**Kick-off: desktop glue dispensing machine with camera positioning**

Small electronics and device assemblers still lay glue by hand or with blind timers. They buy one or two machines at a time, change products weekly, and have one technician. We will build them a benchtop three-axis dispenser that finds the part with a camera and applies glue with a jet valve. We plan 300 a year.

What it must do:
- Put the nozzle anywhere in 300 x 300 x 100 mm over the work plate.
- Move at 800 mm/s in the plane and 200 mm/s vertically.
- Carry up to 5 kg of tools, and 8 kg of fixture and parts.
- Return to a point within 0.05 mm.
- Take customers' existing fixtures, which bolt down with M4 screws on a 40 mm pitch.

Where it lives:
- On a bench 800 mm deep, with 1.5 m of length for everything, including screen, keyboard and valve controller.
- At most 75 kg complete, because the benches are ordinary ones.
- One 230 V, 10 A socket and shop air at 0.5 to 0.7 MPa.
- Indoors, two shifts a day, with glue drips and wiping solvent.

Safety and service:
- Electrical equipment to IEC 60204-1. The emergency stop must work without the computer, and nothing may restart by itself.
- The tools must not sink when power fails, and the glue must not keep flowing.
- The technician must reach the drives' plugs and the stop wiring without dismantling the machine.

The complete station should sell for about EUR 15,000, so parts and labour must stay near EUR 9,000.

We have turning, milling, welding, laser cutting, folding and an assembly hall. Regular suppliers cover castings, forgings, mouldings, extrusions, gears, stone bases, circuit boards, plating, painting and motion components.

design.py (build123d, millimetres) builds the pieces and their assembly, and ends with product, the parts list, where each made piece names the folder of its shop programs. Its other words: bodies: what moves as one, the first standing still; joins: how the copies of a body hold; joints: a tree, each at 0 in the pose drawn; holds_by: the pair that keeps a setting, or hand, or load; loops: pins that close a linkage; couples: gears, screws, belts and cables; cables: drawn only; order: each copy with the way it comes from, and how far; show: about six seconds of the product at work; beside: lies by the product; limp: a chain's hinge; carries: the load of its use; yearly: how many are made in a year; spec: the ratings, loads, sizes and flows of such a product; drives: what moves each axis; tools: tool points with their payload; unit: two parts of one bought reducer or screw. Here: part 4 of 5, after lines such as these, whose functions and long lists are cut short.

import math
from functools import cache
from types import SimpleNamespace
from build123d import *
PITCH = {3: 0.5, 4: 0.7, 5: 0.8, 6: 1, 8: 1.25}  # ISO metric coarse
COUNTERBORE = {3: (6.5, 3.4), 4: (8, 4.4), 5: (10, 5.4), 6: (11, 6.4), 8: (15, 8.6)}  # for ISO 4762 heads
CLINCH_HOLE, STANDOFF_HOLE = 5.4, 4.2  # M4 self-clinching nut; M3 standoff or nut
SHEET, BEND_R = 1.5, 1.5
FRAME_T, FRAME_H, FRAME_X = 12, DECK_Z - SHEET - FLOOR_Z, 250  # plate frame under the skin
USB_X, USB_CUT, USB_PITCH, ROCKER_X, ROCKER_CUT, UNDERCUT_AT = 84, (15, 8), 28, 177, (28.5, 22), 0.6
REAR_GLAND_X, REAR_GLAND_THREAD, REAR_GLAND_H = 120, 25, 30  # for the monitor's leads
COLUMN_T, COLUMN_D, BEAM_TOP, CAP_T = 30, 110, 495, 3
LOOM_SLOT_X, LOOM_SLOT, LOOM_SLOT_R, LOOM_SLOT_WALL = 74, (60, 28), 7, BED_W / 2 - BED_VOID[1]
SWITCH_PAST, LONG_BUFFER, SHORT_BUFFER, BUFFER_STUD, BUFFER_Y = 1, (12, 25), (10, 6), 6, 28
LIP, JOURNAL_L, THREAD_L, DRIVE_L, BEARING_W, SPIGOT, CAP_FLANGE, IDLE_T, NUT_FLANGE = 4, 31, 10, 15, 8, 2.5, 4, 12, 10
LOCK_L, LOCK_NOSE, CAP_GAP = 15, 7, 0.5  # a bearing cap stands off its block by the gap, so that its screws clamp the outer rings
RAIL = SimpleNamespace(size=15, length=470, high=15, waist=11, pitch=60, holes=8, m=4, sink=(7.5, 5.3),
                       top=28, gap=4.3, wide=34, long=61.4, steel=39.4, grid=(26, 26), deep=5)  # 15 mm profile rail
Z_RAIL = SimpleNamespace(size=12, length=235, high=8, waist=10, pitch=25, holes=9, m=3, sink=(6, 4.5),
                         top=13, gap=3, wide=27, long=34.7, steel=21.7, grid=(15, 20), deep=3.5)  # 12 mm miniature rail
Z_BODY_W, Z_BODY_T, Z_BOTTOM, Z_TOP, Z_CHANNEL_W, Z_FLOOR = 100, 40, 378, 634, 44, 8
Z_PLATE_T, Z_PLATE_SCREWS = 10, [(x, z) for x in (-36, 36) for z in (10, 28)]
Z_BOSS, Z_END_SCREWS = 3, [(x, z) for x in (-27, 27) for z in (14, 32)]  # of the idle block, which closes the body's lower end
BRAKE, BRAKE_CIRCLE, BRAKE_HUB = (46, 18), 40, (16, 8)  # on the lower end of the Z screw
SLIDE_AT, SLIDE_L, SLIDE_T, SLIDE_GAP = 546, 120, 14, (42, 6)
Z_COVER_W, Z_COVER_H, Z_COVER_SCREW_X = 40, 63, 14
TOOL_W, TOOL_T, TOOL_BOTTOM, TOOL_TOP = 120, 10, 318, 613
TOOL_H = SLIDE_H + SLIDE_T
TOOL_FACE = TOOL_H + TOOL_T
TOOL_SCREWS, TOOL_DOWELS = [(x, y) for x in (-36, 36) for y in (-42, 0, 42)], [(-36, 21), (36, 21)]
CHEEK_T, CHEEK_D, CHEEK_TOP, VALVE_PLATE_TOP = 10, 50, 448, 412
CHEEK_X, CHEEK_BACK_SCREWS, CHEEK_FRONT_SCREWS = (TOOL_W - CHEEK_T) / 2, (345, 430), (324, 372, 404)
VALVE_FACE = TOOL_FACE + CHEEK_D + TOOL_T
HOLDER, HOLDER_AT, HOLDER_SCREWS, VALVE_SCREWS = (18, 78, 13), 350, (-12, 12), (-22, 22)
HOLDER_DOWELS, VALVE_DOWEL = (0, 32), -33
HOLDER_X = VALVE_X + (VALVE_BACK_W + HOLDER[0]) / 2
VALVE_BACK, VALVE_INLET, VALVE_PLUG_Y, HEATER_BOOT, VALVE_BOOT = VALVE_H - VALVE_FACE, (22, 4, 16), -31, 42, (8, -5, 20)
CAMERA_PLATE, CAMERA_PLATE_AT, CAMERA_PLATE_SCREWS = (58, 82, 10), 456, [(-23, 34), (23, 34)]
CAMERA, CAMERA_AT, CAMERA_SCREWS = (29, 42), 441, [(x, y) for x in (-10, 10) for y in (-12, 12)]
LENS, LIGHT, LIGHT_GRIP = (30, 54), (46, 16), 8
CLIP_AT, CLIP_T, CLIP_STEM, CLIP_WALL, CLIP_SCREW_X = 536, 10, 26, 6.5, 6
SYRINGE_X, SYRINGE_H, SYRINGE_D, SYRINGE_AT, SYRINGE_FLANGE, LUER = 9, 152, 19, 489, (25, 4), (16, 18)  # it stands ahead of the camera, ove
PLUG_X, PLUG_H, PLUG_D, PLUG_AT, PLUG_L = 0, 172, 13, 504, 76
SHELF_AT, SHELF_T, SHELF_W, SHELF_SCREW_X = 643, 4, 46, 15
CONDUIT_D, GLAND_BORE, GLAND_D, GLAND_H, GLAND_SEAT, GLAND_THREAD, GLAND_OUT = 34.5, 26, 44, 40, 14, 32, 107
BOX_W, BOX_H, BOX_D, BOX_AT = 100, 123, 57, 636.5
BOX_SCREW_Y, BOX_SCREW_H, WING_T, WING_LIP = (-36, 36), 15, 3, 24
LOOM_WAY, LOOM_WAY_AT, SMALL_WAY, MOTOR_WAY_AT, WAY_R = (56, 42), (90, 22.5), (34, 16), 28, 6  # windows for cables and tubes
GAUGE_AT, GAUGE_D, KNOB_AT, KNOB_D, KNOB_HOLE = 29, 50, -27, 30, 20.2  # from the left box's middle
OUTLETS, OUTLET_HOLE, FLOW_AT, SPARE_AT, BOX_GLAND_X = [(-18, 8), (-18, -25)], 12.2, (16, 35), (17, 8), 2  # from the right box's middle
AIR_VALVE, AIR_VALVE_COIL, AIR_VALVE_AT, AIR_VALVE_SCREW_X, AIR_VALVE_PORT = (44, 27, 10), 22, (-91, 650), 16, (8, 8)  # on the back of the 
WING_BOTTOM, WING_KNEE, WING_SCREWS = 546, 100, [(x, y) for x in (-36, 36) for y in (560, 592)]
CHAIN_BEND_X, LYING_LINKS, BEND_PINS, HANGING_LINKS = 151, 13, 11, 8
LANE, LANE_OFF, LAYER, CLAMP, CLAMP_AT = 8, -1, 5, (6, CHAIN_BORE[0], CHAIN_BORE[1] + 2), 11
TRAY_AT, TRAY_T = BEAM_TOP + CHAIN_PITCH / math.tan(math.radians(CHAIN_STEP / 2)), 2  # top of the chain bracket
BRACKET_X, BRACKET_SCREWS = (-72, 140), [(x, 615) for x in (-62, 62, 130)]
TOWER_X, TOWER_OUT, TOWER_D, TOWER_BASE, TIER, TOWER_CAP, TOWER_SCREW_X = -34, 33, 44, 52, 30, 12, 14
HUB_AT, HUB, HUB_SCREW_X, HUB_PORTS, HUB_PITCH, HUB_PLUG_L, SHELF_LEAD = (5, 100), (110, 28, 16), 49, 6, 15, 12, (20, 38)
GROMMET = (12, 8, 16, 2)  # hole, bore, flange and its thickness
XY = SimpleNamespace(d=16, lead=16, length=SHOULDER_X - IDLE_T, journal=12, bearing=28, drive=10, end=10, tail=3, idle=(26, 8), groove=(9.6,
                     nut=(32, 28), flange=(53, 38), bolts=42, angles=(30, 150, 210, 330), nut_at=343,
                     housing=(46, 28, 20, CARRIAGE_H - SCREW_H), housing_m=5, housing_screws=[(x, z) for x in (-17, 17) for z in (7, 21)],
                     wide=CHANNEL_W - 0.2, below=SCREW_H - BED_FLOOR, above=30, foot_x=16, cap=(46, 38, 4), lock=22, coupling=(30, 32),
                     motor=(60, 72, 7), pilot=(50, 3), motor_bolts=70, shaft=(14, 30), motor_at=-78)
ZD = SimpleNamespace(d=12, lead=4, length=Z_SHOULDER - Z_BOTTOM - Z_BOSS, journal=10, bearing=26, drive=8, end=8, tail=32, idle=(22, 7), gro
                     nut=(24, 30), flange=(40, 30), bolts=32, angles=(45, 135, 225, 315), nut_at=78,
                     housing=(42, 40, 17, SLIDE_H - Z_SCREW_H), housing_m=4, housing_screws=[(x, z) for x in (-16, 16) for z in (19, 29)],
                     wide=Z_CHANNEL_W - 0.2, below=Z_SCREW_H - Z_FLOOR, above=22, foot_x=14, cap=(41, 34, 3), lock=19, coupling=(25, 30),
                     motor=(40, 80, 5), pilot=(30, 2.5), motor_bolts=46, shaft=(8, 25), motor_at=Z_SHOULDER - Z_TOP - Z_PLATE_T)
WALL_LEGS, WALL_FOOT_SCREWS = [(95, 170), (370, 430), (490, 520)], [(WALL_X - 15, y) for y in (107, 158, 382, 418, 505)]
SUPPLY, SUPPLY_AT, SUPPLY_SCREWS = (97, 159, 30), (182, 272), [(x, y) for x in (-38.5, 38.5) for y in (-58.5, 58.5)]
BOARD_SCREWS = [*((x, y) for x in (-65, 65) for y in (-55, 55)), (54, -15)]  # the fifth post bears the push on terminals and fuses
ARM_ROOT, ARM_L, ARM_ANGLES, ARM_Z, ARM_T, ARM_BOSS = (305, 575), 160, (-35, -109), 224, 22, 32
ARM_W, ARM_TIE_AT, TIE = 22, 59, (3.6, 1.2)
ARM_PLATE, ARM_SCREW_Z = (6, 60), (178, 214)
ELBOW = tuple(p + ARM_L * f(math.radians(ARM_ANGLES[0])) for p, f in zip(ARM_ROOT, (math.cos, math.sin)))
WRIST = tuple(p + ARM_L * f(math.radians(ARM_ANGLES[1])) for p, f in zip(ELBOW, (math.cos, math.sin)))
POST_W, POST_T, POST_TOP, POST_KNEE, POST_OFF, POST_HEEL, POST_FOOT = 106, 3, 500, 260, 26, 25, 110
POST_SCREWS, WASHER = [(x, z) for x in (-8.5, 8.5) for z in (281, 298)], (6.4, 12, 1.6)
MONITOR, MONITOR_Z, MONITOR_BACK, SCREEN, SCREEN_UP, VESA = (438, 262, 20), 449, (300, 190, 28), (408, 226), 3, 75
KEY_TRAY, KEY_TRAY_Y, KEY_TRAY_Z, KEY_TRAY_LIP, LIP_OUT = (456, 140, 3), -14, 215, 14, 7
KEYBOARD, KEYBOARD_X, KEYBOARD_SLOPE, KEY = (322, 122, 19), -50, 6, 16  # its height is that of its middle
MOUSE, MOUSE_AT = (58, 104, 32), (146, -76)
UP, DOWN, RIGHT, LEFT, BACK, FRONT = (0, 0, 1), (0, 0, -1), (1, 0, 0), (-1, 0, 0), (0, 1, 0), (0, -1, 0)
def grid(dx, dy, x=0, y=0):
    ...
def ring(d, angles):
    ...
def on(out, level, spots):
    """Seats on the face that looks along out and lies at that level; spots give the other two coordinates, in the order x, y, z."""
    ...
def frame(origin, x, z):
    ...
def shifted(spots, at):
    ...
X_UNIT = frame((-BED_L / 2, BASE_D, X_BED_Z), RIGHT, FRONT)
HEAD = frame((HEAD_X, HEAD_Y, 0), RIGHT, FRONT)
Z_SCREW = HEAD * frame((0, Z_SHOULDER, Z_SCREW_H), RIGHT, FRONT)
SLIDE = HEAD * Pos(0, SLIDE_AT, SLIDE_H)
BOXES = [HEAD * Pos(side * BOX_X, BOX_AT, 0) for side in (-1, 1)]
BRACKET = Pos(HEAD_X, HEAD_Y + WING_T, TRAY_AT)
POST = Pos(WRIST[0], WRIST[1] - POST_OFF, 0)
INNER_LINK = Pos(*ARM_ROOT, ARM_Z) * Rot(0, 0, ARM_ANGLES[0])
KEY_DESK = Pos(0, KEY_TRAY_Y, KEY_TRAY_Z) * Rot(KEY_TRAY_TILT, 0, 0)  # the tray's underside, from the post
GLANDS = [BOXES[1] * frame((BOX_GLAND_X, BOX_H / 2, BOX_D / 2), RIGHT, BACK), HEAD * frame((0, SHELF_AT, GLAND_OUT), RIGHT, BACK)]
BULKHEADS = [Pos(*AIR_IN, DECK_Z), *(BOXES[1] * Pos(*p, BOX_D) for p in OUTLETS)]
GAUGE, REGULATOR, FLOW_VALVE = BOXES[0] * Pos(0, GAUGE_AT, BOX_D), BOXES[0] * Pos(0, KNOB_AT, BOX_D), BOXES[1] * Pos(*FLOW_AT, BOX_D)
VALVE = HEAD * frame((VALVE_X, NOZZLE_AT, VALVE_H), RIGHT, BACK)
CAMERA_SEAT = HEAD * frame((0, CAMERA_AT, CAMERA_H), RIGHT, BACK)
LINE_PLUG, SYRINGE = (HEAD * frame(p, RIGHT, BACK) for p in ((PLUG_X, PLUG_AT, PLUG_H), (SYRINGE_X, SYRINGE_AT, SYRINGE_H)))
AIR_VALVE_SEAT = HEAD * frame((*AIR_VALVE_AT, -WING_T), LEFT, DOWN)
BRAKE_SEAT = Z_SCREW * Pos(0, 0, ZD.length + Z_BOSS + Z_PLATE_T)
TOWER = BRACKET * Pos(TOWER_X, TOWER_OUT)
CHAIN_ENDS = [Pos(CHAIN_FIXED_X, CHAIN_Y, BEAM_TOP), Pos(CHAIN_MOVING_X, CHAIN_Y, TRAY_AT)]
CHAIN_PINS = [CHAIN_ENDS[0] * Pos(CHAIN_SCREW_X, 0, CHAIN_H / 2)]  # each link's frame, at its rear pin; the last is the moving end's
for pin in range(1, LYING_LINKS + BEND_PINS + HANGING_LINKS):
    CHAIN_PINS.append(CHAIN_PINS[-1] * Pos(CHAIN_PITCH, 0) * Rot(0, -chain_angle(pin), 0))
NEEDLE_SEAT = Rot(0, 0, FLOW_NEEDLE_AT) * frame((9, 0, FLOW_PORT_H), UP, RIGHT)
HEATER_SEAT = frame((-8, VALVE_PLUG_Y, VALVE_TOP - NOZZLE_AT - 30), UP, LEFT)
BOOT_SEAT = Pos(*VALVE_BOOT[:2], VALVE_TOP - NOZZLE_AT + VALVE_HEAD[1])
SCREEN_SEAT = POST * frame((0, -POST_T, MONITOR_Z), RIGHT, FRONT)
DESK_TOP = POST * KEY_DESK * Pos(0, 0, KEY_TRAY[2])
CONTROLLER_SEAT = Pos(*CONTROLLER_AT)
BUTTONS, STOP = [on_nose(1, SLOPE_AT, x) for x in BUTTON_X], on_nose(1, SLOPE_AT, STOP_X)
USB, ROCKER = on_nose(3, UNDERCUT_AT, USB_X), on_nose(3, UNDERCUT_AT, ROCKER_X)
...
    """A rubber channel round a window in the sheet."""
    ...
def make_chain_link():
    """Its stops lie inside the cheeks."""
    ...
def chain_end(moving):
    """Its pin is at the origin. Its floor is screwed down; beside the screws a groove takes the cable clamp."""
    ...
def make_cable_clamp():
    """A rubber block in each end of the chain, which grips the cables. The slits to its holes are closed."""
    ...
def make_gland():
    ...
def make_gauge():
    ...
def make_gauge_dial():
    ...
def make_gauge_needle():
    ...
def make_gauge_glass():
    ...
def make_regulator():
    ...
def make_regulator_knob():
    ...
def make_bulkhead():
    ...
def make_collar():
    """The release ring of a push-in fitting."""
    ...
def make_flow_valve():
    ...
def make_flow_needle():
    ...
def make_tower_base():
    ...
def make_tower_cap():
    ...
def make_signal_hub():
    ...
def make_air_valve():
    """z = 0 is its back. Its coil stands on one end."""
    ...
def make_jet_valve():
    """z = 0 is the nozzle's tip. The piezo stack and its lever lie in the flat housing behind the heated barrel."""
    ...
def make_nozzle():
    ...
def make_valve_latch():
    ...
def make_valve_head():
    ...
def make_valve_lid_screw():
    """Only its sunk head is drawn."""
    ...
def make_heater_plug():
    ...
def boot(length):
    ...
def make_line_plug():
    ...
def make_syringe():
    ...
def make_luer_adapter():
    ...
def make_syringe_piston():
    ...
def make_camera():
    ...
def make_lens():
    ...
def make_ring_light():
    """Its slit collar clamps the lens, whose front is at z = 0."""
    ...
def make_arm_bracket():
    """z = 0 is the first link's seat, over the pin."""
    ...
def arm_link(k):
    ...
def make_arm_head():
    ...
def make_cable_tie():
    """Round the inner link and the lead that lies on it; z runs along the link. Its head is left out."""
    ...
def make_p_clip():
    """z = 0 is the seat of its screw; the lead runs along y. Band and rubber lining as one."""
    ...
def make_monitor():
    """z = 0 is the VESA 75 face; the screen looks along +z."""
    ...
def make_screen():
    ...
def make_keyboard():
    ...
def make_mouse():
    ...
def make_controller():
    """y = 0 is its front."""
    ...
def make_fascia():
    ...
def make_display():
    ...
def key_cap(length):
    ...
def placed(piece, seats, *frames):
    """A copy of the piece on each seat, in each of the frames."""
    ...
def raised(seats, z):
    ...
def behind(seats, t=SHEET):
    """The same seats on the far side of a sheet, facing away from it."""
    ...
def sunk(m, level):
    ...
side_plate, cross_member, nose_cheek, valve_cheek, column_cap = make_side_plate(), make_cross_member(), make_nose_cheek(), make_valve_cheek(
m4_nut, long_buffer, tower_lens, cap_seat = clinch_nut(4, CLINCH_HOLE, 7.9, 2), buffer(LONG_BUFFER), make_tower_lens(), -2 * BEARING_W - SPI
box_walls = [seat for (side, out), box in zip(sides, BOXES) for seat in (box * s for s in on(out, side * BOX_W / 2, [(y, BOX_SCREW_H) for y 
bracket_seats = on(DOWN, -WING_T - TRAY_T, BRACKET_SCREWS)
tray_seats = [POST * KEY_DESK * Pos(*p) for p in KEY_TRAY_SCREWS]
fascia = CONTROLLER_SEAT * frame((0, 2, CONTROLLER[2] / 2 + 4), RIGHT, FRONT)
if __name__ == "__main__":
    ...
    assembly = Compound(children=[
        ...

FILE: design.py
        *placed(sunk_screw(5, 16), on(DOWN, 0, Z_FOOT_SCREWS), HEAD),  # Z support screw
        *placed(cap_screw(5, 16), on(FRONT, Z_BOTTOM - sunk(5, Z_PLATE_T), Z_END_SCREWS), HEAD),  # Z end screw
        BRAKE_SEAT * make_z_brake(),  # Z brake-1
        BRAKE_SEAT * make_z_brake_hub(),  # Z brake hub-1
        *placed(cap_screw(3, 25), on(UP, BRAKE[1], BRAKE_BOLTS), BRAKE_SEAT),  # Brake screw
        Z_SCREW * Pos(0, 0, coupling_at(ZD)) * disc_coupling(ZD),  # Z coupling-1
        Z_SCREW * Pos(0, 0, ZD.motor_at) * make_z_motor_plate(),  # Z motor plate-1
        *placed(cap_screw(5, 16), on(BACK, Z_TOP + sunk(5, Z_PLATE_T), Z_PLATE_SCREWS), HEAD),  # Z plate screw
        Z_SCREW * Pos(0, 0, ZD.motor_at) * servo_case(ZD),  # Z servo motor-1
        Z_SCREW * Pos(0, 0, ZD.motor_at) * servo_rotor(ZD),  # Z servo rotor-1
        *placed(cap_screw(4, 12), on(DOWN, ZD.motor_at - ZD.motor[2], motor_bolts(ZD)), Z_SCREW),  # Z motor screw
        HEAD * Pos(0, Z_BOTTOM, Z_COVER_H) * make_z_cover(),  # Z cover-1
        *placed(button_screw(3, 8), on(UP, Z_COVER_H + SHEET, Z_COVER_SCREWS), HEAD),  # Z cover screw
        # head boxes and what they carry
        HEAD * Pos(0, BOX_AT) * make_wing_plate(),  # Wing plate-1
        *placed(button_screw(5, 12), on(DOWN, -WING_T, WING_SCREWS), HEAD),  # Wing screw
        *placed(m4_nut, behind(box_walls, SHEET + WING_T) + [HEAD * seat for seat in on(UP, 0, BRACKET_SCREWS)]),  # Wing nut
        AIR_VALVE_SEAT * make_air_valve(),  # Air valve-1
        *placed(button_screw(3, 16), on(UP, AIR_VALVE[2], AIR_VALVE_SCREWS), AIR_VALVE_SEAT),  # Air valve screw
        *placed(clinch_nut(3, STANDOFF_HOLE, 6.3, 1.5), on(DOWN, -WING_T, AIR_VALVE_SCREWS), AIR_VALVE_SEAT),  # Air valve nut
        HEAD * Pos(0, BOX_AT) * Pos(*LOOM_WAY_AT) * edge_trim(LOOM_WAY, WING_T),  # Loom trim-1
        BOXES[0] * Pos(0, KNOB_AT) * edge_trim(SMALL_WAY, WING_T),  # Tube trim-1
        BOXES[1] * MOTOR_WAY * edge_trim(SMALL_WAY, SHEET),  # Box trim-1
        BOXES[0] * make_left_box(),  # Left box-1
        BOXES[1] * make_right_box(),  # Right box-1
        *placed(button_screw(4, 8), box_walls),  # Box screw
        GAUGE * make_gauge(),  # Gauge-1
        GAUGE * make_gauge_dial(),  # Gauge dial-1
        GAUGE * make_gauge_needle(),  # Gauge needle-1
        GAUGE * make_gauge_glass(),  # Gauge glass-1
        *placed(sleeve(GAUGE_D - 8, GAUGE_D, 5), behind([GAUGE])),  # Gauge nut
        REGULATOR * make_regulator(),  # Regulator-1
        REGULATOR * hex_nut(20, 24, 4),  # Regulator nut-1
        REGULATOR * make_regulator_knob(),  # Regulator knob-1
        *placed(make_bulkhead(), BULKHEADS),  # Air fitting
        *placed(make_collar(), BULKHEADS),  # Fitting collar
        *placed(hex_nut(12, 15, 3), behind([*BULKHEADS, FLOW_VALVE])),  # Fitting nut
        FLOW_VALVE * make_flow_valve(),  # Flow valve-1
        FLOW_VALVE * NEEDLE_SEAT * make_flow_needle(),  # Flow needle-1
        BOXES[1] * Pos(*SPARE_AT, BOX_D) * grommet(GROMMET, SHEET, skin=0.8),  # Box grommet-1
        BRACKET * Pos(*SHELF_LEAD) * grommet(GROMMET, TRAY_T),  # Shelf grommet-1
        BRACKET * make_chain_bracket(),  # Chain bracket-1
        *placed(button_screw(4, 8), bracket_seats, HEAD),  # Bracket screw
        *placed(m4_nut, on(DOWN, -TRAY_T, shifted(CHAIN_SCREWS, CHAIN_SEAT)), BRACKET),  # Bracket nut
        X_UNIT * LOOM_SLOT_SEAT * edge_trim(LOOM_SLOT, LOOM_SLOT_WALL, LOOM_SLOT_R, lip=1),  # Beam trim-1
        CHAIN_PINS[0] * chain_end(moving=False),  # Chain anchor-1
        *placed(make_chain_link(), CHAIN_PINS[:-1]),  # Chain link
        CHAIN_PINS[-1] * Rot(0, 180, 0) * chain_end(moving=True),  # Chain end-1
        *placed(make_cable_clamp(), [CHAIN_PINS[0] * Pos(-CLAMP_AT, 0), CHAIN_PINS[-1] * Pos(CLAMP_AT, 0)]),  # Cable clamp
        *placed(sunk_screw(4, 8), on(UP, 4, CHAIN_SCREWS), *CHAIN_ENDS),  # Chain screw
        TOWER * make_tower_base(),  # Tower base-1
        TOWER * Pos(0, 0, TOWER_BASE) * tower_lens,  # Green lamp-1
        TOWER * Pos(0, 0, TOWER_BASE + TIER) * tower_lens,  # Amber lamp-1
        TOWER * Pos(0, 0, TOWER_BASE + 2 * TIER) * tower_lens,  # Red lamp-1
        TOWER * Pos(0, 0, TOWER_BASE + 3 * TIER) * make_tower_cap(),  # Tower cap-1
        BRACKET * Pos(*HUB_AT) * make_signal_hub(),  # Signal hub-1
        *placed(button_screw(4, 10), on(DOWN, -TRAY_T, TOWER_BOLTS + HUB_BOLTS), BRACKET),  # Shelf screw
        *placed(make_gland(), GLANDS),  # Conduit gland
        *placed(sleeve(GLAND_THREAD, GLAND_D - 4, 6), behind(GLANDS[:1]) + behind(GLANDS[1:], SHELF_T)),  # Gland nut
        # tools
        SLIDE * Pos(0, 0, SLIDE_T) * make_tool_plate(),  # Tool plate-1
        *placed(cap_screw(5, 16), on(UP, SLIDE_T + sunk(5, TOOL_T), TOOL_SCREWS), SLIDE),  # Tool screw
        *placed(dowel(4, 12), on(UP, SLIDE_T - 7, TOOL_DOWELS), SLIDE),  # Tool dowel
        *[HEAD * frame((x, TOOL_BOTTOM, TOOL_FACE), UP, LEFT) * valve_cheek for x in (-CHEEK_X, CHEEK_X)],  # Valve cheek
        *placed(cap_screw(4, 20), on(DOWN, TOOL_H, CHEEK_BOLTS), HEAD),  # Cheek screw
        *placed(dowel(4, 10), on(DOWN, TOOL_FACE + 6, CHEEK_PINS) + on(UP, TOOL_FACE + CHEEK_D - 6, CHEEK_PINS), HEAD),  # Cheek dowel
        HEAD * Pos(0, TOOL_BOTTOM, VALVE_FACE - TOOL_T) * make_valve_plate(),  # Valve plate-1
        *placed(cap_screw(4, 20), on(UP, VALVE_FACE, VALVE_PLATE_BOLTS), HEAD),  # Valve plate screw
        HEAD * Pos(HOLDER_X, HOLDER_AT, VALVE_FACE) * make_valve_holder(),  # Valve holder-1
        *placed(cap_screw(4, 16), on(UP, VALVE_FACE + sunk(4, HOLDER[2]), HOLDER_BOLTS), HEAD),  # Holder screw
        *placed(dowel(4, 10), on(DOWN, VALVE_FACE + 6, HOLDER_PINS) + on(LEFT, HOLDER_X - HOLDER[0] / 2 + 5, [(HOLDER_AT + VALVE_DOWEL, VALVE_FACE + HOLDER[2] / 2)]), HEAD),  # Holder dowel
        *placed(cap_screw(4, 25), on(RIGHT, HOLDER_X + HOLDER[0] / 2, [(HOLDER_AT + y, VALVE_FACE + HOLDER[2] / 2) for y in VALVE_SCREWS]), HEAD),  # Valve screw
        VALVE * make_jet_valve(),  # Jet valve-1
        VALVE * make_nozzle(),  # Nozzle-1
        VALVE * make_valve_latch(),  # Valve latch-1
        VALVE * make_valve_head(),  # Valve head-1
        *placed(make_valve_lid_screw(), VALVE_LID_SEATS, VALVE),  # Valve lid screw
        VALVE * make_heater_plug(),  # Heater plug-1
        VALVE * HEATER_SEAT * boot(HEATER_BOOT),  # Heater boot-1
        VALVE * BOOT_SEAT * boot(VALVE_BOOT[2]),  # Valve boot-1
        HEAD * Pos(0, CAMERA_PLATE_AT, TOOL_FACE) * make_camera_plate(),  # Camera plate-1
        *placed(button_screw(5, 16), on(UP, TOOL_FACE + CAMERA_PLATE[2], CAMERA_PLATE_BOLTS), HEAD),  # Camera plate screw
        *placed(dowel(4, 10), on(DOWN, TOOL_FACE + 6, CAMERA_PINS), HEAD),  # Camera dowel
        CAMERA_SEAT * make_camera(),  # Camera-1
        *placed(cap_screw(3, 10), on(DOWN, TOOL_FACE + COUNTERBORE[3][1], shifted(CAMERA_SCREWS, (0, CAMERA_AT))), HEAD),  # Camera screw
        CAMERA_SEAT * Pos(0, 0, -CAMERA[1] / 2) * make_lens(),  # Lens-1
        CAMERA_SEAT * Pos(0, 0, -CAMERA[1] / 2 - LENS[1]) * make_ring_light(),  # Ring light-1
        HEAD * frame((0, CLIP_AT, TOOL_FACE), LEFT, BACK) * Rot(0, 180, 0) * make_syringe_clip(),  # Syringe clip-1
        *placed(cap_screw(4, 16), on(DOWN, TOOL_H + COUNTERBORE[4][1], CLIP_BOLTS), HEAD),  # Clip screw
        HEAD * frame((PLUG_X - PLUG_D / 2, CLIP_AT, PLUG_H), UP, LEFT) * make_set_screw(),  # Set screw-1
        HEAD * frame((SYRINGE_X + SYRINGE_D / 2, CLIP_AT, SYRINGE_H), UP, RIGHT) * make_thumb_screw(),  # Thumb screw-1
        SYRINGE * make_syringe(),  # Syringe-1
        SYRINGE * make_syringe_piston(),  # Syringe piston-1
        SYRINGE * make_luer_adapter(),  # Luer adapter-1
        LINE_PLUG * make_line_plug(),  # Line plug-1
        HEAD * frame((0, TOOL_TOP, TOOL_H), LEFT, BACK) * make_conduit_bracket(),  # Conduit bracket-1
        *placed(cap_screw(4, 40), on(BACK, SHELF_AT, SHELF_BOLTS), HEAD),  # Conduit bracket screw
        # monitor arm
        Pos(*ARM_ROOT, ARM_Z) * make_arm_bracket(),  # Arm bracket-1
        *placed(cap_screw(6, 20), on(RIGHT, FRAME_X + COLUMN_T + ARM_PLATE[0], ARM_SCREWS)),  # Arm screw
        *placed(make_p_clip(), [frame((FRAME_X + COLUMN_T, *p), UP, RIGHT) for p in P_CLIP_SCREWS]),  # Cable clip
        *placed(button_screw(5, 10), on(RIGHT, FRAME_X + COLUMN_T + 1.6, P_CLIP_SCREWS)),  # Cable clip screw
        INNER_LINK * arm_link(0),  # Inner link-1
        INNER_LINK * frame((ARM_TIE_AT, 0, 0), BACK, RIGHT) * make_cable_tie(),  # Cable tie-1
        Pos(*ELBOW, ARM_Z + ARM_T) * Rot(0, 0, ARM_ANGLES[1]) * arm_link(1),  # Outer link-1
        Pos(*WRIST, ARM_Z + 2 * ARM_T) * make_arm_head(),  # Arm head-1
        POST * make_monitor_post(),  # Monitor post-1
        *placed(sleeve(*WASHER), on(FRONT, -POST_T, POST_SCREWS), POST),  # Post washer
        *placed(button_screw(6, 16), on(FRONT, -POST_T - WASHER[2], POST_SCREWS), POST),  # Post screw
        POST * KEY_DESK * make_keyboard_tray(),  # Keyboard tray-1
        *placed(button_screw(4, 8), raised(tray_seats, KEY_TRAY[2])),  # Tray screw
        *placed(m4_nut, behind(tray_seats, POST_T)),  # Post nut
        SCREEN_SEAT * make_monitor(),  # Monitor-1
        SCREEN_SEAT * make_screen(),  # Screen-1
        *placed(button_screw(4, 10), on(BACK, 0, VESA_SCREWS), POST),  # Monitor screw

        DESK_TOP * Pos(KEYBOARD_X, KEYBOARD[1] / 2 - KEY_TRAY[1] - LIP_OUT + KEY_TRAY[2]) * make_keyboard(),  # Keyboard-1
        DESK_TOP * Pos(*MOUSE_AT) * make_mouse(),  # Mouse-1
        # valve controller
        CONTROLLER_SEAT * make_controller(),  # Valve controller-1
        fascia * make_fascia(),  # Controller fascia-1
        fascia * make_display(),  # Controller display-1
        *placed(key_cap(11), on(UP, 1.5, [(-30, -28), *shifted(ring(32, (0, 90, 180, 270)), (-30, -28)), (15, -13), (35, -13)]), fascia),  # Round key
        *placed(key_cap(44), on(UP, 1.5, [(23, -28), (23, -44)]), fascia),  # Long key
    ])


# ================================================================ product
def some(name, count, first=1):
    return [f"{name}-{first + k}" for k in range(count)]


def one(*names):
    return [f"{name}-1" for name in names]


def of_unit(k, counts):
    """The copies that belong to linear unit k: 0 is Y, 1 is X, 2 is Z."""
    return [copy for name, count in counts.items() for copy in some(name, count, k * count + 1)]


def earth(k, *names):
    """The copies on earth point k."""
    return [f"{name}-{k + 1}" for name in names]


def made(name, material, finish):
    return {name: {"folder": name.lower().replace(" ", "_"), "material": material, "finish": finish}}


def thread(male, d, pitch, start, end):
    return {"male": male, "d": d, "pitch": pitch, "from": list(start), "to": list(end)}


def axial(male, d, pitch, z0, z1):
    return [thread(male, d, pitch, (0, 0, z0), (0, 0, z1))]


def taps(m, seats, depth):
    return [thread(False, m, PITCH[m], seat.position, (seat * Pos(0, 0, -depth)).position) for seat in seats]


def bought(name, what, material, finish, grams, threads=None):
    return {name: {"bought": what, "material": material, "finish": finish, "grams": grams, **({"threads": threads} if threads else {})}}


def screw_set(prefix, drive, grams, motor, watts, thrust, idle):
    """The bought parts of one screw drive."""
    def named(name):
        return f"{prefix} {name}" if prefix else name.capitalize()

    screw = f"ball screw and nut {drive.d} x {drive.lead}, thread {drive.length} long, ground, C5, with wipers and grease nipple"
    steel, fine = "bearing steel", (-JOURNAL_L, THREAD_L - JOURNAL_L)
    return {
        **bought(named("ball screw"), screw, steel, "bright steel", grams[0], axial(True, drive.journal, 1, *fine)),
        **bought(named("ball nut"), screw, steel, "grey steel", grams[1]),
        **bought(named("thrust inner ring"), thrust, steel, "ground steel", 7), **bought(named("thrust outer ring"), thrust, steel, "ground steel", 14),
        named("idle inner ring"): {"bought": idle}, named("idle outer ring"): {"bought": idle},
        **bought(named("lock nut"), f"precision lock nut M{drive.journal} x 1 with nose and locking set screw", "steel", "blackened steel", 22, axial(False, drive.journal, 1, -LOCK_L, -LOCK_NOSE)),
        **bought(named("circlip"), f"external circlip DIN 471, {drive.end} mm", "spring steel", "blackened steel", 0.3),
        **bought(named("coupling"), f"disc coupling {drive.coupling[0]} x {drive.coupling[1]} with clamp hubs, bores {drive.drive} and {drive.shaft[0]}", "aluminium", "aluminium", grams[2]),
        **bought(named("servo motor"), motor, "aluminium", watts, grams[3]), **bought(named("servo rotor"), motor, "steel", "bright steel", grams[4]),
    }


def round_connector(name, pins):
    return {**bought(f"{name} socket", f"panel socket GX16, {pins} pins, 125 V 5 A", "zinc", "nickel", 12, axial(True, 16, 1, -SHEET, 10)),
            **bought(f"{name} plug", f"cable plug GX16, {pins} contacts, with a clamp for a 7 mm cable", "zinc", "nickel", 24, axial(False, 16, 1, 3.5, 10.5))}


ALLOY, PROFILE, STEEL, BENDING = "aluminium 6061-T6", "aluminium 6063-T6", "steel DC01", "aluminium 5052-H32"
WHITE, GREY, BLACK, BRIGHT = "#e6e7e2 paint", "#868b96 paint", "#1d1e21 anodised aluminium", "anodised aluminium"
MADE = [
    (ALLOY, "aluminium", ["Side plate", "Cross member"]),
    (ALLOY, BRIGHT, ["Bearing block", "Idle block", "Bearing cap", "Nut housing", "Motor plate", "Z body", "Z motor plate", "Z bearing block", "Z idle block",
                     "Z bearing cap", "Z nut housing", "Z slide", "Conduit bracket"]),
    (ALLOY, "#9a9c9a anodised aluminium", ["Fixture plate"]),
    (ALLOY, BLACK, ["Carriage", "Y saddle", "X saddle", "Tool plate", "Valve cheek", "Valve plate", "Valve holder", "Camera plate", "Syringe clip"]),
    (ALLOY, GREY, ["Cover block"]), (PROFILE, WHITE, ["Left column", "Right column"]), (PROFILE, "#6d7178 anodised aluminium", ["Axis bed"]),
    (STEEL, WHITE, ["Deck", "Rear panel", "Left box", "Right box", "Chain bracket", "Motor lid", "Side hatch"]), (BENDING, WHITE, ["Wing plate"]),
    (STEEL, GREY, ["Front panel", "Nose cheek", "Stop cover", "Y cover", "Z cover"]), ("structural steel S355", "#c9cac6 paint", ["Monitor post"]), (STEEL, "zinc steel", ["Home flag"]),
    ("galvanised steel DX51D", "zinc steel", ["Floor pan", "Deck bearer", "Supply plate", "Drive plate"]), (BENDING, GREY, ["X cover"]), (BENDING, BRIGHT, ["Keyboard tray"]), ("FR4", "green", ["IO board"]),
]
STANDARD = {
    "ISO4762 M3x10": ["Switch screw", "Z rail screw", "Camera screw"], "ISO4762 M3x12": ["Z block screw", "Z cap screw"], "ISO4762 M3x25": ["Brake screw"],
    "ISO4762 M4x10": ["Block screw"], "ISO4762 M4x12": ["Cap screw", "Z housing screw", "Z motor screw"],
    "ISO4762 M4x16": ["Motor screw", "Holder screw", "Clip screw"], "ISO4762 M4x20": ["Rail screw", "Cheek screw", "Valve plate screw"],
    "ISO4762 M4x25": ["Valve screw"], "ISO4762 M4x40": ["Conduit bracket screw"],
    "ISO4762 M5x16": ["Housing screw", "Table screw", "Z plate screw", "Z end screw", "Tool screw"], "ISO4762 M5x20": ["Y saddle screw", "Z body screw"],
    "ISO4762 M6x16": ["Foot screw"], "ISO4762 M6x20": ["Frame screw", "Bed screw", "Arm screw"], "ISO4762 M8x30": ["Column screw"],
    "ISO7380 M3x4": ["Supply screw"], "ISO7380 M3x6": ["Flag screw"], "ISO7380 M3x8": ["USB screw", "Board screw", "Z cover screw"], "ISO7380 M3x16": ["Air valve screw"],
    "ISO7380 M4x6": ["Gear screw", "Drive screw"], "ISO7380 M4x8": ["Stop cover screw", "Deck screw", "Hatch screw", "Earth screw", "Lid screw", "Box screw", "Bracket screw", "Tray screw"],
    "ISO7380 M4x10": ["Floor screw", "Nose screw", "Rear screw", "Bearer screw", "Shelf screw", "X cover screw", "Monitor screw"],
    "ISO7380 M4x20": ["Nut screw"], "ISO7380 M4x35": ["Y cover screw", "Fan screw"], "ISO7380 M5x10": ["Cable clip screw"],
    "ISO7380 M5x12": ["Wing screw"], "ISO7380 M5x16": ["Camera plate screw"], "ISO7380 M6x16": ["Post screw"], "ISO7089 M6": ["Post washer"],
    "ISO10642 M4x8": ["Chain screw"], "ISO10642 M5x12": ["Support screw"], "ISO10642 M5x16": ["X saddle screw", "Z support screw"],
    "ISO2338 4x10": ["Table dowel", "Z body dowel", "Cheek dowel", "Holder dowel", "Camera dowel"], "ISO2338 4x12": ["Saddle dowel", "Tool dowel"],
    "ISO2338 5x12": ["Bed dowel"], "ISO2338 5x16": ["Column dowel"], "CLINCH M3": ["Air valve nut"],
    "CLINCH M4": ["Nose nut", "Floor nut", "Gear nut", "Drive nut", "Deck nut", "Hatch nut", "Rear nut", "Wing nut", "Bracket nut", "Post nut"],
    "STANDOFF M3x10": ["Standoff"], "ISO4032 M4": ["Earth nut"], "ISO10511 M4": ["Fan nut"],
}
E_STOP, MAINS_SWITCH = "mushroom emergency stop switch for a 22 mm hole, 30 mm head, latching, 2 NC, 10 A, with clip-on contacts", "lit rocker switch 31 x 25, 2-pole, 16 A, 230 V"
BIG_RAIL = f"profile rail and carriage 15, standard, {RAIL.length} long, 11.4 kN, with grease nipple"
SMALL_RAIL = f"profile rail and carriage miniature 12, standard, {Z_RAIL.length} long, 2.84 kN"
HOLDING_BRAKE = "spring-applied holding brake 46 mm, 0.5 N m, 24 V 6 W, with clamp hub for an 8 mm shaft"
JET, BOX_UNIT = "piezo jet valve, 500 shots a second, with barrel heater 24 V 30 W", "jet valve controller 24 V 60 W with display and keys"
DIAL, REDUCER, UNION = "panel pressure gauge 50, 0 to 10 bar", "panel air regulator, 0 to 7 bar, relieving, 4 mm push-in ports", "push-in bulkhead union M12, 4 mm tube, self-sealing"
SIGNAL, CHAIN, ARM = "signal tower 44 mm, three LED tiers, 24 V 2 W", "nylon drag chain 24 x 40, pitch 20, with end brackets and cable clamps", "monitor swing arm with three friction pivots (torque hinges)"
DISPLAY_UNIT, NEEDLE_VALVE, BARREL = "LCD monitor 18.5 inch, 24 V 18 W, VESA 75, with USB hub", "panel flow valve, 4 mm tube", "glue syringe 10 ml with piston and air adapter"
PLASTIC, RUBBER = "black plastic", ("rubber", "black rubber")
pieces = {
    **{k: v for material, finish, names in MADE for name in names for k, v in made(name, material, finish).items()},
    **{name: {"bought": what} | ({"finish": "zinc steel"} if "screw" in name else {}) for what, names in STANDARD.items() for name in names},
    **screw_set("", XY, (570, 228, 55, 700, 200), "AC servo motor 200 W 230 V, 0.64 N m, 3000 rpm, 60 mm flange, 17-bit encoder", "black paint", "angular contact ball bearing 7001 2RS, 12 x 28 x 8, sealed and greased for life", "BEARING 6000"),
    **screw_set("Z", ZD, (180, 137, 32, 380, 110), "AC servo motor 100 W 230 V, 0.32 N m, 3000 rpm, 40 mm flange, 17-bit encoder", "#c9c7bd paint", "angular contact ball bearing 7000 2RS, 10 x 26 x 8, sealed and greased for life", "BEARING 608"),
    **bought("Rail", BIG_RAIL, "bearing steel", "blackened steel", 684),
    **bought("Runner block", BIG_RAIL, "bearing steel", "ground steel", 180, taps(4, on(UP, RAIL.top, grid(*RAIL.grid)), RAIL.deep)),
    **bought("Z rail", SMALL_RAIL, "bearing steel", "ground steel", 152),
    **bought("Z runner block", SMALL_RAIL, "bearing steel", "ground steel", 34, taps(3, on(UP, Z_RAIL.top, grid(*Z_RAIL.grid)), Z_RAIL.deep)),
    **bought("Z brake", HOLDING_BRAKE, "steel", "blackened steel", 170), **bought("Z brake hub", HOLDING_BRAKE, "steel", "bright steel", 20),
    **bought("Long buffer", "polyurethane buffer 12 x 25, 95 Shore A, stud M4", "polyurethane", "#c8641e plastic", 4.5, axial(True, 4, 0.7, -BUFFER_STUD, 0)),
    **bought("Short buffer", "polyurethane buffer 10 x 6, 95 Shore A, stud M4", "polyurethane", "#c8641e plastic", 1.5, axial(True, 4, 0.7, -BUFFER_STUD, 0)),
    **bought("Home switch", "slotted optical sensor 24 V NPN with lead", "pbt", PLASTIC, 4), **bought("Z switch", "slotted optical sensor, T-shaped, 24 V NPN with lead", "pbt", PLASTIC, 4),
    **bought("Foot", "rubber foot 38 x 20 with steel washer, for an M6 screw, 36 kg", "rubber", "black rubber", 23),
    **bought("Column cap", "ribbed end plug for a 110 x 30 profile", "pe", "#e6e7e2 plastic", 14),
    **bought("Push button", "stainless push button switch M19, flat head, 2 NO, 24 V 5 A", "stainless steel 304", "stainless steel", 25, axial(True, 19, 1, -16, 0)),
    **bought("Button nut", "panel nut M19 x 1", "brass", "nickel", 4, axial(False, 19, 1, 0, 3)),
    **bought("Stop guard", "guard ring 60 mm for a 22 mm stop button", "pa6", "#f2c400 plastic", 20),
    **bought("Stop body", E_STOP, "pa6", PLASTIC, 14, axial(True, 22, 1.5, -10, 0)), **bought("Stop head", E_STOP, "pa6", "#c0102a plastic", 9),
    **bought("Stop nut", E_STOP, "pa6", "grey plastic", 4, axial(False, 22, 1.5, 0, 6)), **bought("Stop contacts", E_STOP, "pa6", "grey plastic", 28),
    **bought("Mains switch", MAINS_SWITCH, "pa66", PLASTIC, 11), **bought("Rocker", MAINS_SWITCH, "pc", "#a8102a plastic", 4),
    **bought("USB socket", "panel USB A socket with lead, two M3", "pvc", PLASTIC, 12, taps(3, on(UP, -SHEET, [(-USB_PITCH / 2, 0), (USB_PITCH / 2, 0)]), 8)),
    **bought("Mains inlet", "IEC appliance inlet C14, 10 A, with fuse T6.3 A, snap-in", "pa66", PLASTIC, 14),
    **round_connector("Valve", 8), **round_connector("Trigger", 5),
    **bought("Socket nut", "panel nut M16 x 1", "brass", "nickel", 1.4, axial(False, 16, 1, 0, 2)),
    **bought("Cable gland", "cable gland M25 x 1.5, nylon, with a split seal for leads with plugs", "pa6", PLASTIC, 19, axial(True, REAR_GLAND_THREAD, 1.5, -9, 0)),
    **bought("Cable gland nut", "lock nut M25 x 1.5", "pa6", PLASTIC, 2.8, axial(False, REAR_GLAND_THREAD, 1.5, 0, 6)),
    **bought("Cable clip", "rubber-lined P-clip for a 9 mm cable, 12 wide, M5", "steel", "zinc steel", 6.2),
    **bought("Box grommet", "rubber grommet, blind, for a 12 mm hole, 12 x 8, 1.5 mm panel", *RUBBER, 1),
    **bought("Shelf grommet", "rubber grommet for a 12 mm hole, 12 x 8, 2 mm panel", *RUBBER, 1),
    **bought("Loom trim", "rubber edge strip for 3 mm sheet", *RUBBER, 2), **bought("Tube trim", "rubber edge strip for 3 mm sheet", *RUBBER, 1), **bought("Box trim", "rubber edge strip for 1.5 mm sheet", *RUBBER, 1),
    **bought("Beam trim", "rubber edge strip for a 4 mm wall", *RUBBER, 2),
    **bought("Set screw", "set screw with nylon tip M4 x 8, socket 2", "steel", "blackened steel", 0.5, axial(True, 4, 0.7, 1, 8)),
    **bought("Thumb screw", "knurled thumb screw M4 x 10, nylon", "pa66", PLASTIC, 0.8, axial(True, 4, 0.7, 1, 10)),
    **bought("Cable tie", "cable tie 3.6 x 150", "pa66", PLASTIC, 0.5),
    **bought("Fan", "axial fan 60 x 60 x 25, 24 V 2 W, 38 m3/h", "pbt", PLASTIC, 55),
    **bought("Servo drive", "AC servo drive 230 V, 200 W, 1.6 A rated, 5.8 A peak, 150 x 130 x 40, pulse input, opto-isolated brake output, two STO inputs, dynamic brake", "aluminium", "#3a3d42 plastic", 800),
    **bought("Power supply", "enclosed power supply 230 V to 24 V 150 W, 6.5 A, 159 x 97 x 30", "aluminium", "aluminium", 480, taps(3, on(DOWN, 0, SUPPLY_SCREWS), 3)),
    **bought("Mains filter", "mains filter 250 V 10 A", "steel", "zinc steel", 160),
    **bought("Contactor", "contactor 9 A 230 V with mirror contact, coil 24 V DC 3 W with suppressor", "pa66", "grey plastic", 220),
    **bought("Safety relay", "safety relay 24 V 2 W, two channels, monitored manual reset, 3 NO 5 A, 76 x 45 x 111", "pa66", "#d8b020 plastic", 210),
    **bought("Computer", "fanless industrial PC with 4-axis motion card, 24 V 30 W", "aluminium", "#2a2c30 anodised aluminium", 1300),
    **bought("Earth lug", "ring terminal M4, 1.5 mm2", "copper", "tin", 1), **bought("Toothed washer", "toothed lock washer DIN 6798, M4", "spring steel", "zinc steel", 0.1),
    **bought("Gauge", DIAL, "steel", "chrome", 50, axial(True, GAUGE_D - 8, 1, -10, 0)), **bought("Gauge dial", DIAL, "aluminium", "white paint", 4),
    **bought("Gauge needle", DIAL, "aluminium", "black paint", 0.2), **bought("Gauge glass", DIAL, "acrylic", "clear", 2),
    **bought("Gauge nut", DIAL, "pa6", PLASTIC, 3, axial(False, GAUGE_D - 8, 1, 0, 5)),
    **bought("Regulator", REDUCER, "aluminium", "aluminium", 70, axial(True, 20, 1, -SHEET, 6)), **bought("Regulator knob", REDUCER, "pom", "#c8c4b4 plastic", 12),
    **bought("Regulator nut", "panel nut M20 x 1", "brass", "nickel", 5, axial(False, 20, 1, 0, 4)),
    **bought("Air fitting", UNION, "brass", "brass", 16, axial(True, 12, 1, -16, 0)), **bought("Fitting collar", UNION, "pom", "#2a52c8 plastic", 0.5),
    **bought("Fitting nut", "panel nut M12 x 1", "brass", "brass", 2, axial(False, 12, 1, 0, 3)),
    **bought("Flow valve", NEEDLE_VALVE, "pbt", PLASTIC, 20, axial(True, 12, 1, -10, 0) + [thread(False, 5, 0.5, *((NEEDLE_SEAT * Pos(0, 0, z)).position for z in (0, 5)))]),
    **bought("Flow needle", NEEDLE_VALVE, "brass", "nickel", 5, axial(True, 5, 0.5, 0, 14)),
    **bought("Chain link", CHAIN, "pa6", "#26272a plastic", 14), **bought("Chain anchor", CHAIN, "pa6", "#26272a plastic", 16), **bought("Chain end", CHAIN, "pa6", "#26272a plastic", 16),
    **bought("Cable clamp", CHAIN, *RUBBER, 6),
    **bought("Tower base", SIGNAL, "abs", "#cfcfc8 plastic", 60, taps(4, on(DOWN, 0, [(-TOWER_SCREW_X, 0), (TOWER_SCREW_X, 0)]), 10)),
    **bought("Green lamp", SIGNAL, "pc", "#1e9646 plastic", 18), **bought("Amber lamp", SIGNAL, "pc", "#f08214 plastic", 18),
    **bought("Red lamp", SIGNAL, "pc", "#a81432 plastic", 18), **bought("Tower cap", SIGNAL, "abs", "#cfcfc8 plastic", 10),
    **bought("Signal hub", "M8 distribution box, 6 ports of 4 poles (two signals each), 24 V 2 A", "pbt", "#e0b020 plastic", 70, taps(4, on(DOWN, 0, [(-HUB_SCREW_X, 0), (HUB_SCREW_X, 0)]), 10)),
    **bought("Air valve", "solenoid valve 5/2 with spring return, 10 mm wide, 24 V 1 W, 7 bar, 4 mm push-in ports", "aluminium", "aluminium", 50),
    **bought("Conduit gland", "snap-in conduit gland M32 for 34.5 mm conduit", "pa6", "#26272a plastic", 24, axial(True, GLAND_THREAD, 1.5, -12, 0)),
    **bought("Gland nut", "lock nut M32 x 1.5", "pa6", "#26272a plastic", 4, axial(False, GLAND_THREAD, 1.5, 0, 6)),
    **bought("Jet valve", JET, "aluminium", BLACK, 380, taps(4, VALVE_TAPS, 12)),
    **bought("Nozzle", JET, "stainless steel 316", "stainless steel", 2), **bought("Valve latch", JET, "stainless steel 304", "stainless steel", 2),
    **bought("Valve head", JET, "peek", "#e6dcbe plastic", 90), **bought("Valve lid screw", JET, "stainless steel 304", "grey steel", 0.3), **bought("Heater plug", JET, "brass", "chrome", 22),
    **bought("Heater boot", JET, "silicone", "white plastic", 2), **bought("Valve boot", JET, "silicone", "white plastic", 1),
    **bought("Line plug", "push-pull line connector, 8 pins", "brass", "chrome", 35),
    **bought("Syringe", BARREL, "pp", "clear", 8), **bought("Syringe piston", BARREL, "pe", "white plastic", 1), **bought("Luer adapter", "luer lock adapter, female, for the glue tube", "pp", "white plastic", 2.5),
    **bought("Camera", "CCD camera 29 x 29 x 42, GigE, C-mount, 3 W", "aluminium", BLACK, 70, taps(3, on(BACK, CAMERA[0] / 2, CAMERA_SCREWS), 5) + axial(False, 25.4, 0.794, -CAMERA[1] / 2, 5 - CAMERA[1] / 2)),
    **bought("Lens", "C-mount lens 35 mm", "aluminium", BLACK, 80, axial(True, 25.4, 0.794, 0, 4)),
    **bought("Ring light", "LED ring light 46 mm, 24 V 2 W, with clamp collar for a 30 mm lens", "aluminium", BLACK, 30),
    **bought("Arm bracket", ARM, "aluminium", "#c9cac6 paint", 200), **bought("Inner link", ARM, "aluminium", "#c9cac6 paint", 260), **bought("Outer link", ARM, "aluminium", "#c9cac6 paint", 260),
    **bought("Arm head", ARM, "aluminium", "#c9cac6 paint", 110, taps(6, on(FRONT, -POST_OFF, shifted(POST_SCREWS, (0, -ARM_Z - 2 * ARM_T))), 13)),
    **bought("Monitor", DISPLAY_UNIT, "abs", "#3c3d3e plastic", 1500, taps(4, on(DOWN, 0, grid(VESA, VESA)), 10)), **bought("Screen", DISPLAY_UNIT, "glass", "#4a4c4d plastic", 600),
    **bought("Keyboard", "compact USB keyboard", "abs", "#1b1c1e plastic", 380), **bought("Mouse", "USB mouse", "abs", "#1b1c1e plastic", 80),
    **bought("Valve controller", BOX_UNIT, "aluminium", "#18181c paint", 1900), **bought("Controller fascia", BOX_UNIT, "pc", "#d5d9e2 plastic", 20),
    **bought("Controller display", BOX_UNIT, "glass", "#6f7468 plastic", 5), **bought("Round key", BOX_UNIT, "pc", PLASTIC, 0.2), **bought("Long key", BOX_UNIT, "pc", PLASTIC, 0.6),
}

# ---------------------------------------------------------------- what moves as one
ON_CARRIAGE = {"Runner block": 4, "Carriage": 1, "Block screw": 16, "Housing screw": 4, "Saddle dowel": 2, "Long buffer": 4, "Ball nut": 1, "Nut housing": 1}
ON_NUT = {"Nut screw": 4, "Home flag": 2, "Flag screw": 4}
ON_SCREW = {"Ball screw": 1, "Thrust inner ring": 2, "Lock nut": 1, "Idle inner ring": 1, "Circlip": 1, "Coupling": 1, "Servo rotor": 1}
TOWER_PARTS = one("Tower base", "Green lamp", "Amber lamp", "Red lamp", "Tower cap")
GAUGE_PARTS = one("Gauge", "Gauge dial", "Gauge needle", "Gauge glass")
VALVE_PARTS = one("Jet valve", "Nozzle", "Valve latch", "Valve head", "Heater plug", "Heater boot", "Valve boot") + some("Valve lid screw", 4)
SYRINGE_PARTS = one("Syringe", "Syringe piston", "Luer adapter")
Z_BUFFERS, Z_SWITCH_SCREWS, SLIDE_FLAG, SLIDE_FLAG_SCREWS = some("Long buffer", 2, 9), some("Switch screw", 4, 9), ["Home flag-5"], some("Flag screw", 2, 9)
CONTROLLER_PARTS = one("Valve controller", "Controller fascia", "Controller display") + some("Round key", 7) + some("Long key", 2)
BED_PINS = [some("Bed dowel", 4), some("Bed dowel", 3, 5)]
ROLLING = range(LYING_LINKS, len(CHAIN_PINS) - 1)  # the links that roll as the head travels
bodies = {
    "frame": one("Side plate"),
    "table": of_unit(0, ON_CARRIAGE | ON_NUT) + one("Y saddle", "Fixture plate") + of_unit(0, {"Y saddle screw": 4, "Table screw": 4, "Table dowel": 2}),
    "y screw": of_unit(0, ON_SCREW),
    "x screw": of_unit(1, ON_SCREW),
    "head": of_unit(1, ON_CARRIAGE | ON_NUT) + Z_BUFFERS + Z_SWITCH_SCREWS + TOWER_PARTS + GAUGE_PARTS
    + one("X saddle", "Z body", "Z bearing block", "Z bearing cap", "Z idle block", "Z idle outer ring", "Z brake", "Z motor plate", "Z servo motor", "Z cover", "Wing plate", "Left box", "Right box",
          "Gauge nut", "Regulator", "Regulator nut", "Regulator knob", "Air valve", "Flow valve", "Flow needle", "Box grommet", "Shelf grommet", "Loom trim", "Tube trim", "Box trim",
          "Chain bracket", "Signal hub", "Conduit gland", "Gland nut", "Chain end")
    + of_unit(0, {"X saddle screw": 4, "Z body screw": 4, "Z body dowel": 2, "Z rail": 2, "Z rail screw": 18, "Z thrust outer ring": 2, "Z cap screw": 4, "Z support screw": 2, "Z end screw": 4,
                  "Brake screw": 3, "Short buffer": 2, "Z switch": 2, "Z plate screw": 4, "Z motor screw": 4, "Z cover screw": 4, "Wing screw": 4, "Wing nut": 7, "Air valve screw": 2,
                  "Air valve nut": 2, "Box screw": 4, "Bracket screw": 3, "Bracket nut": 2, "Shelf screw": 4})
    + some("Air fitting", 2, 2) + some("Fitting collar", 2, 2) + some("Fitting nut", 3, 2) + of_unit(1, {"Chain screw": 2, "Cable clamp": 1}) + earth(len(EARTHS), "Earth screw", "Earth lug", "Toothed washer"),
    "z screw": of_unit(0, {f"Z {name.lower()}": count for name, count in ON_SCREW.items()}) + one("Z brake hub"),
    "slide": of_unit(2, {"Nut screw": 4}) + SLIDE_FLAG + SLIDE_FLAG_SCREWS + VALVE_PARTS + SYRINGE_PARTS + of_unit(1, {"Conduit gland": 1, "Gland nut": 1})
    + one("Z slide", "Z ball nut", "Z nut housing", "Tool plate", "Valve plate", "Valve holder", "Camera plate", "Camera", "Lens", "Ring light", "Syringe clip", "Set screw", "Thumb screw",
          "Line plug", "Conduit bracket")
    + of_unit(0, {"Z runner block": 4, "Z block screw": 16, "Z housing screw": 4, "Tool screw": 6, "Tool dowel": 2, "Valve cheek": 2, "Cheek screw": 4, "Cheek dowel": 4, "Valve plate screw": 6,
                  "Holder screw": 2, "Holder dowel": 3, "Valve screw": 2, "Camera plate screw": 2, "Camera dowel": 2, "Camera screw": 4, "Clip screw": 2, "Conduit bracket screw": 2}),
    "inner link": one("Inner link", "Cable tie"),
    "outer link": one("Outer link"),
    "desk": one("Arm head", "Monitor post", "Keyboard tray", "Monitor", "Screen", "Keyboard", "Mouse") + of_unit(0, {"Post screw": 4, "Post washer": 4, "Tray screw": 4, "Post nut": 4, "Monitor screw": 4}),
    **{f"link {pin}": [f"Chain link-{pin + 1}"] for pin in ROLLING},
}


def pressed(copies, host):
    return [[copy, host, "press"] for copy in copies]


def screw_joins(k, prefix=""):
    def copy(name):
        return f"{prefix} {name.lower()}-{k + 1}" if prefix else f"{name}-{k + 1}"

    screw = copy("Ball screw")  # the inner rings slide on its h6 journals; lock nut and circlip hold them
    return [[copy("Circlip"), screw, "snap"], [copy("Coupling"), screw, "clamp"], [copy("Coupling"), copy("Servo rotor"), "clamp"]]


# Screws on the moving bodies, the motors and the screw supports are set with medium thread locker, which the joins don't list
joins = [
    *screw_joins(0), *screw_joins(1), *screw_joins(0, "Z"), ["Z brake hub-1", "Z ball screw-1", "clamp"],
    *[[cheek, "Front panel-1", "weld"] for cheek in some("Nose cheek", 2)],  # TIG, from inside, before the powder coat
    # the clinch nuts go in before the coat, and their threads are masked
    *pressed(some("Floor nut", 6) + some("Gear nut", len(FLOOR_GEAR)) + some("Standoff", len(BOARD_SCREWS)), "Floor pan-1"), *pressed(some("Drive nut", len(WALL_GEAR)), "Drive plate-1"),
    *pressed(some("Deck nut", 2) + some("Hatch nut", 8), "Deck-1"), *pressed(some("Rear nut", 4), "Rear panel-1"), *pressed(some("Nose nut", 2), "Front panel-1"),
    *pressed(some("Wing nut", 7) + some("Air valve nut", 2), "Wing plate-1"), *pressed(some("Bracket nut", 2), "Chain bracket-1"), *pressed(some("Post nut", 4), "Monitor post-1"),
    *pressed(["Column cap-1"], "Left column-1"), *pressed(["Column cap-2"], "Right column-1"),
    *[join for k in (0, 1) for join in pressed(of_unit(k, {"Column dowel": 2}), f"Side plate-{k + 1}") + pressed(BED_PINS[k], f"Axis bed-{k + 1}")
      + pressed(of_unit(k, {"Saddle dowel": 2}), f"Carriage-{k + 1}") + pressed(some("Cheek dowel", 4)[k::2], f"Valve cheek-{k + 1}")],
    *pressed(some("Holder dowel", 2), "Valve holder-1"), *pressed(some("Camera dowel", 2), "Camera plate-1"),
    ["Holder dowel-3", "Jet valve-1", "glue"],  # with retaining compound, so that no press bears on the piezo's housing
    *pressed(some("Table dowel", 2), "Y saddle-1"), *pressed(some("Z body dowel", 2), "X saddle-1"), *pressed(some("Tool dowel", 2), "Z slide-1"),
    ["Mains switch-1", "Front panel-1", "snap"], ["Mains inlet-1", "Rear panel-1", "snap"], ["Box grommet-1", "Right box-1", "snap"], ["Box trim-1", "Right box-1", "snap"],
    ["Shelf grommet-1", "Chain bracket-1", "snap"], ["Loom trim-1", "Wing plate-1", "snap"], ["Tube trim-1", "Wing plate-1", "snap"],
    ["Beam trim-1", "Axis bed-2", "snap"], ["Ring light-1", "Lens-1", "clamp"], ["Cable tie-1", "Inner link-1", "tie"],
    ["Luer adapter-1", "Syringe-1", "press"],  # on the luer taper
    ["Regulator knob-1", "Regulator-1", "press"],
    ["Gauge needle-1", "Gauge-1", "press"], ["Gauge glass-1", "Gauge-1", "crimp"], ["Gauge dial-1", "Gauge-1", "glue"],  # as the gauge comes from its maker
    ["Keyboard-1", "Keyboard tray-1", "rests"], ["Mouse-1", "Keyboard tray-1", "rests"],
]


# ---------------------------------------------------------------- order of assembly; the machine is wired while its base is still open, and the loom is laid in the columns from above
def put(copies, way=None, travel=120):
    return {"put": copies} | ({"from": list(way), "travel": travel} if way else {})


def group(name, steps, way, travel=200):
    return [{"group": name, "steps": steps}, put([f"@{name}"], way, travel)]


def against(way):
    return tuple(-c for c in way)


def normal(seat):
    return tuple(Plane(seat).z_dir)


def screw_steps(k, motor_end, out):
    """A ball screw with its nut, bearings and coupling, built on the bench."""
    idle_end = against(motor_end)

    def own(name, count=1, first=0):
        return some(f"Z {name.lower()}", count, first + 1) if k == 2 else some(name, count, k * count + first + 1)

    fixed, floating, flags = [put(own("Bearing block"))], [put(own("Idle block"))], []
    if k < 2:  # X and Y carry their switches on the supports, and their flags on the nut housing
        for n, steps, way in ((2 * k, floating, idle_end), (2 * k + 1, fixed, motor_end)):
            steps += [put(of_unit(n, {"Home switch": 1}), out, 30), put(of_unit(n, {"Switch screw": 2}), out, 30)]
            flags += [put(of_unit(n, {"Home flag": 1}), way, 200), put(of_unit(n, {"Flag screw": 2}), way, 200)]
    pairs = zip(own("Thrust inner ring", 2), own("Thrust outer ring", 2))
    return [put(own("Ball screw") + own("Ball nut")), put(own("Nut housing"), motor_end, 450), put(of_unit(k, {"Nut screw": 4}), idle_end, 200), *flags,
            *group(f"fixed support {k}", fixed, motor_end), *[put(list(pair), motor_end) for pair in pairs],
            put(own("Bearing cap"), motor_end), put(own("Cap screw", 4), motor_end), put(own("Lock nut"), motor_end), put(own("Coupling"), motor_end),
            put(own("Idle inner ring") + own("Idle outer ring"), idle_end), put(own("Circlip"), idle_end), *group(f"floating support {k}", floating, idle_end)]


def unit_steps(k, along, out):
    def own(name, count=1):
        return of_unit(k, {name: count})

    blocks = own("Runner block", 4)
    return [put(own("Axis bed")), put(own("Rail", 2), out), put(own("Rail screw", 16), out), *group(f"screw {k}", screw_steps(k, along, out), out),
            put(own("Motor plate"), along), put(own("Support screw", 6), against(out)), put(blocks[2:], against(along), 200), put(blocks[:2], against(along), 200),
            put(own("Servo motor") + own("Servo rotor"), along), put(own("Motor screw", 4), along),
            put(own("Carriage"), out), put(own("Block screw", 16), out), put(own("Housing screw", 4), out), put(own("Saddle dowel", 2), out),
            put(own("Long buffer", 4)[:2] + BED_PINS[k][:2], against(along)), put(own("Long buffer", 4)[2:] + BED_PINS[k][2:], along, 450)]


def earth_steps(seat):
    k = EARTHS.index(seat)
    out = normal(seat)
    return [put(earth(k, "Earth screw"), against(out)), *[put(earth(k, name), out, 15) for name in ("Earth lug", "Toothed washer", "Earth nut")]]


SLOPE, UNDERCUT = normal(STOP), normal(USB)
DESK_UP = normal(KEY_DESK)
supply_steps = [put(one("Power supply")), put(one("Supply plate"), DOWN), put(some("Supply screw", 4), DOWN)]
drive_steps = [put(one("Drive plate")), put(some("Drive nut", len(WALL_GEAR)), LEFT), put(some("Servo drive", 3) + one("Contactor", "Safety relay"), RIGHT), put(some("Drive screw", len(WALL_GEAR)), RIGHT, 200)]
floor_steps = [
    put(one("Floor pan")), put(some("Floor nut", 3), RIGHT, 20), put(some("Floor nut", 3, 4), LEFT, 20), put(some("Standoff", len(BOARD_SCREWS)) + some("Gear nut", len(FLOOR_GEAR)), DOWN),
    *[step for seat in FLOOR_EARTHS.values() for step in earth_steps(seat)], *group("supply", supply_steps, UP), put(one("Mains filter", "Computer", "IO board"), UP, 150),
    put(some("Gear screw", len(FLOOR_GEAR))[len(WALL_FOOT_SCREWS):] + some("Board screw", len(BOARD_SCREWS)), UP, 150), *group("drives", drive_steps, UP), put(some("Gear screw", len(WALL_FOOT_SCREWS)), UP, 150)]
nose_steps = [
    put(one("Front panel")), put(some("Nose nut", 2), against(UNDERCUT), 30), put(["Nose cheek-1"], LEFT), put(["Nose cheek-2"], RIGHT), *earth_steps(PANEL_EARTHS["front panel"]),
    put(some("Push button", 3) + one("Stop guard"), SLOPE), put(some("Button nut", 3), against(SLOPE), 50), put(one("Stop body", "Stop head"), SLOPE),
    put(one("Stop nut"), against(SLOPE), 40), put(one("Stop contacts"), against(SLOPE), 40),
    put(one("Mains switch", "Rocker"), UNDERCUT), put(one("USB socket"), against(UNDERCUT), 30), put(some("USB screw", 2), UNDERCUT),
    put(one("Stop cover"), UNDERCUT), put(some("Stop cover screw", 2), UNDERCUT)]
rear_steps = [
    put(one("Rear panel")), put(some("Rear nut", 4), DOWN, 150), *earth_steps(PANEL_EARTHS["rear panel"]), put(one("Mains inlet", "Cable gland"), BACK),
    put(one("Valve socket", "Trigger socket", "Cable gland nut", "Fan"), FRONT), put(some("Socket nut", 2) + some("Fan screw", 4), BACK), put(some("Fan nut", 4), FRONT)]
deck_steps = [
    put(one("Deck")), put(some("Deck nut", 2), DOWN, 150), put(some("Hatch nut", 4), RIGHT, 20), put(some("Hatch nut", 4, 5), LEFT, 20),
    put(one("Air fitting", "Fitting collar"), UP), put(one("Fitting nut"), DOWN, 150), *earth_steps(PANEL_EARTHS["deck"])]
hatch_steps = [[put([f"Side hatch-{k}"]), *earth_steps(PANEL_EARTHS[name])] for k, name in enumerate(("left hatch", "right hatch"), 1)]
z_steps = [
    put(one("Z body")), put(some("Z rail", 2), FRONT), put(some("Z rail screw", 18), FRONT), put(some("Z runner block", 4)[::2], UP, 180), put(some("Z runner block", 4)[1::2], UP),
    *group("screw 2", screw_steps(2, UP, FRONT), FRONT), put(some("Z support screw", 2), BACK), put(some("Z end screw", 4), DOWN), put(one("Z brake", "Z brake hub"), DOWN), put(some("Brake screw", 3), DOWN),
    *group("Z motor plate", [put(one("Z motor plate")), put(some("Short buffer", 2), DOWN, 30)], UP), put(some("Z plate screw", 4), UP),
    put(one("Z servo motor", "Z servo rotor"), UP), put(some("Z motor screw", 4), UP), put(some("Z switch", 2), LEFT), put(Z_SWITCH_SCREWS, LEFT),
    *[put(earth(len(EARTHS), name), BACK) for name in ("Earth lug", "Toothed washer", "Earth screw")],
    put(one("Z slide"), FRONT), put(some("Z block screw", 16) + some("Z housing screw", 4) + some("Tool dowel", 2), FRONT), put(one("Z cover"), FRONT), put(some("Z cover screw", 4), FRONT)]
wing_steps = [
    put(one("Wing plate")), put(some("Wing nut", 2), RIGHT, 20), put(some("Wing nut", 2, 3), LEFT, 20), put(some("Wing nut", 3, 5) + some("Air valve nut", 2) + one("Loom trim", "Tube trim"), FRONT),
    put(one("Air valve"), BACK), put(some("Air valve screw", 2), BACK)]
left_steps = [
    put(one("Left box")), put(GAUGE_PARTS, FRONT), put(one("Gauge nut", "Regulator"), BACK), put(one("Regulator nut"), FRONT), put(one("Regulator knob"), FRONT)]
right_steps = [
    put(one("Right box")), put(["Air fitting-2", "Fitting collar-2"], FRONT), put(["Air fitting-3", "Fitting collar-3"], FRONT), put(one("Flow valve", "Flow needle"), FRONT),
    put(one("Box grommet"), FRONT), put(one("Box trim"), LEFT), put(some("Fitting nut", 3, 2), BACK), put(one("Conduit gland"), UP), {"put": one("Gland nut"), "path": [[0, 0, -14], [0, 80, 0]]}]
shelf_steps = [
    put(one("Chain bracket")), put(some("Bracket nut", 2), DOWN), put(TOWER_PARTS, UP), put(one("Signal hub", "Shelf grommet"), UP), put(some("Shelf screw", 4), DOWN)]
camera_steps = [put(one("Camera plate")), put(some("Camera dowel", 2), BACK), put(one("Camera"), FRONT), put(some("Camera screw", 4), BACK), put(one("Lens"), DOWN), put(one("Ring light"), DOWN)]
conduit_steps = [put(one("Conduit bracket")), put(["Conduit gland-2"], UP), put(["Gland nut-2"], DOWN)]
holder_steps = [put(one("Valve holder")), put(some("Holder dowel", 2), BACK)]
jet_steps = [put(VALVE_PARTS), put(["Holder dowel-3"], RIGHT)]
valve_steps = [put(one("Valve plate")), *group("holder", holder_steps, FRONT), put(some("Holder screw", 2), FRONT), *group("jet", jet_steps, LEFT, 150), put(some("Valve screw", 2), RIGHT)]
cheek_steps = [[put([f"Valve cheek-{k}"]), put([f"Cheek dowel-{k}"], BACK), put([f"Cheek dowel-{k + 2}"], FRONT)] for k in (1, 2)]
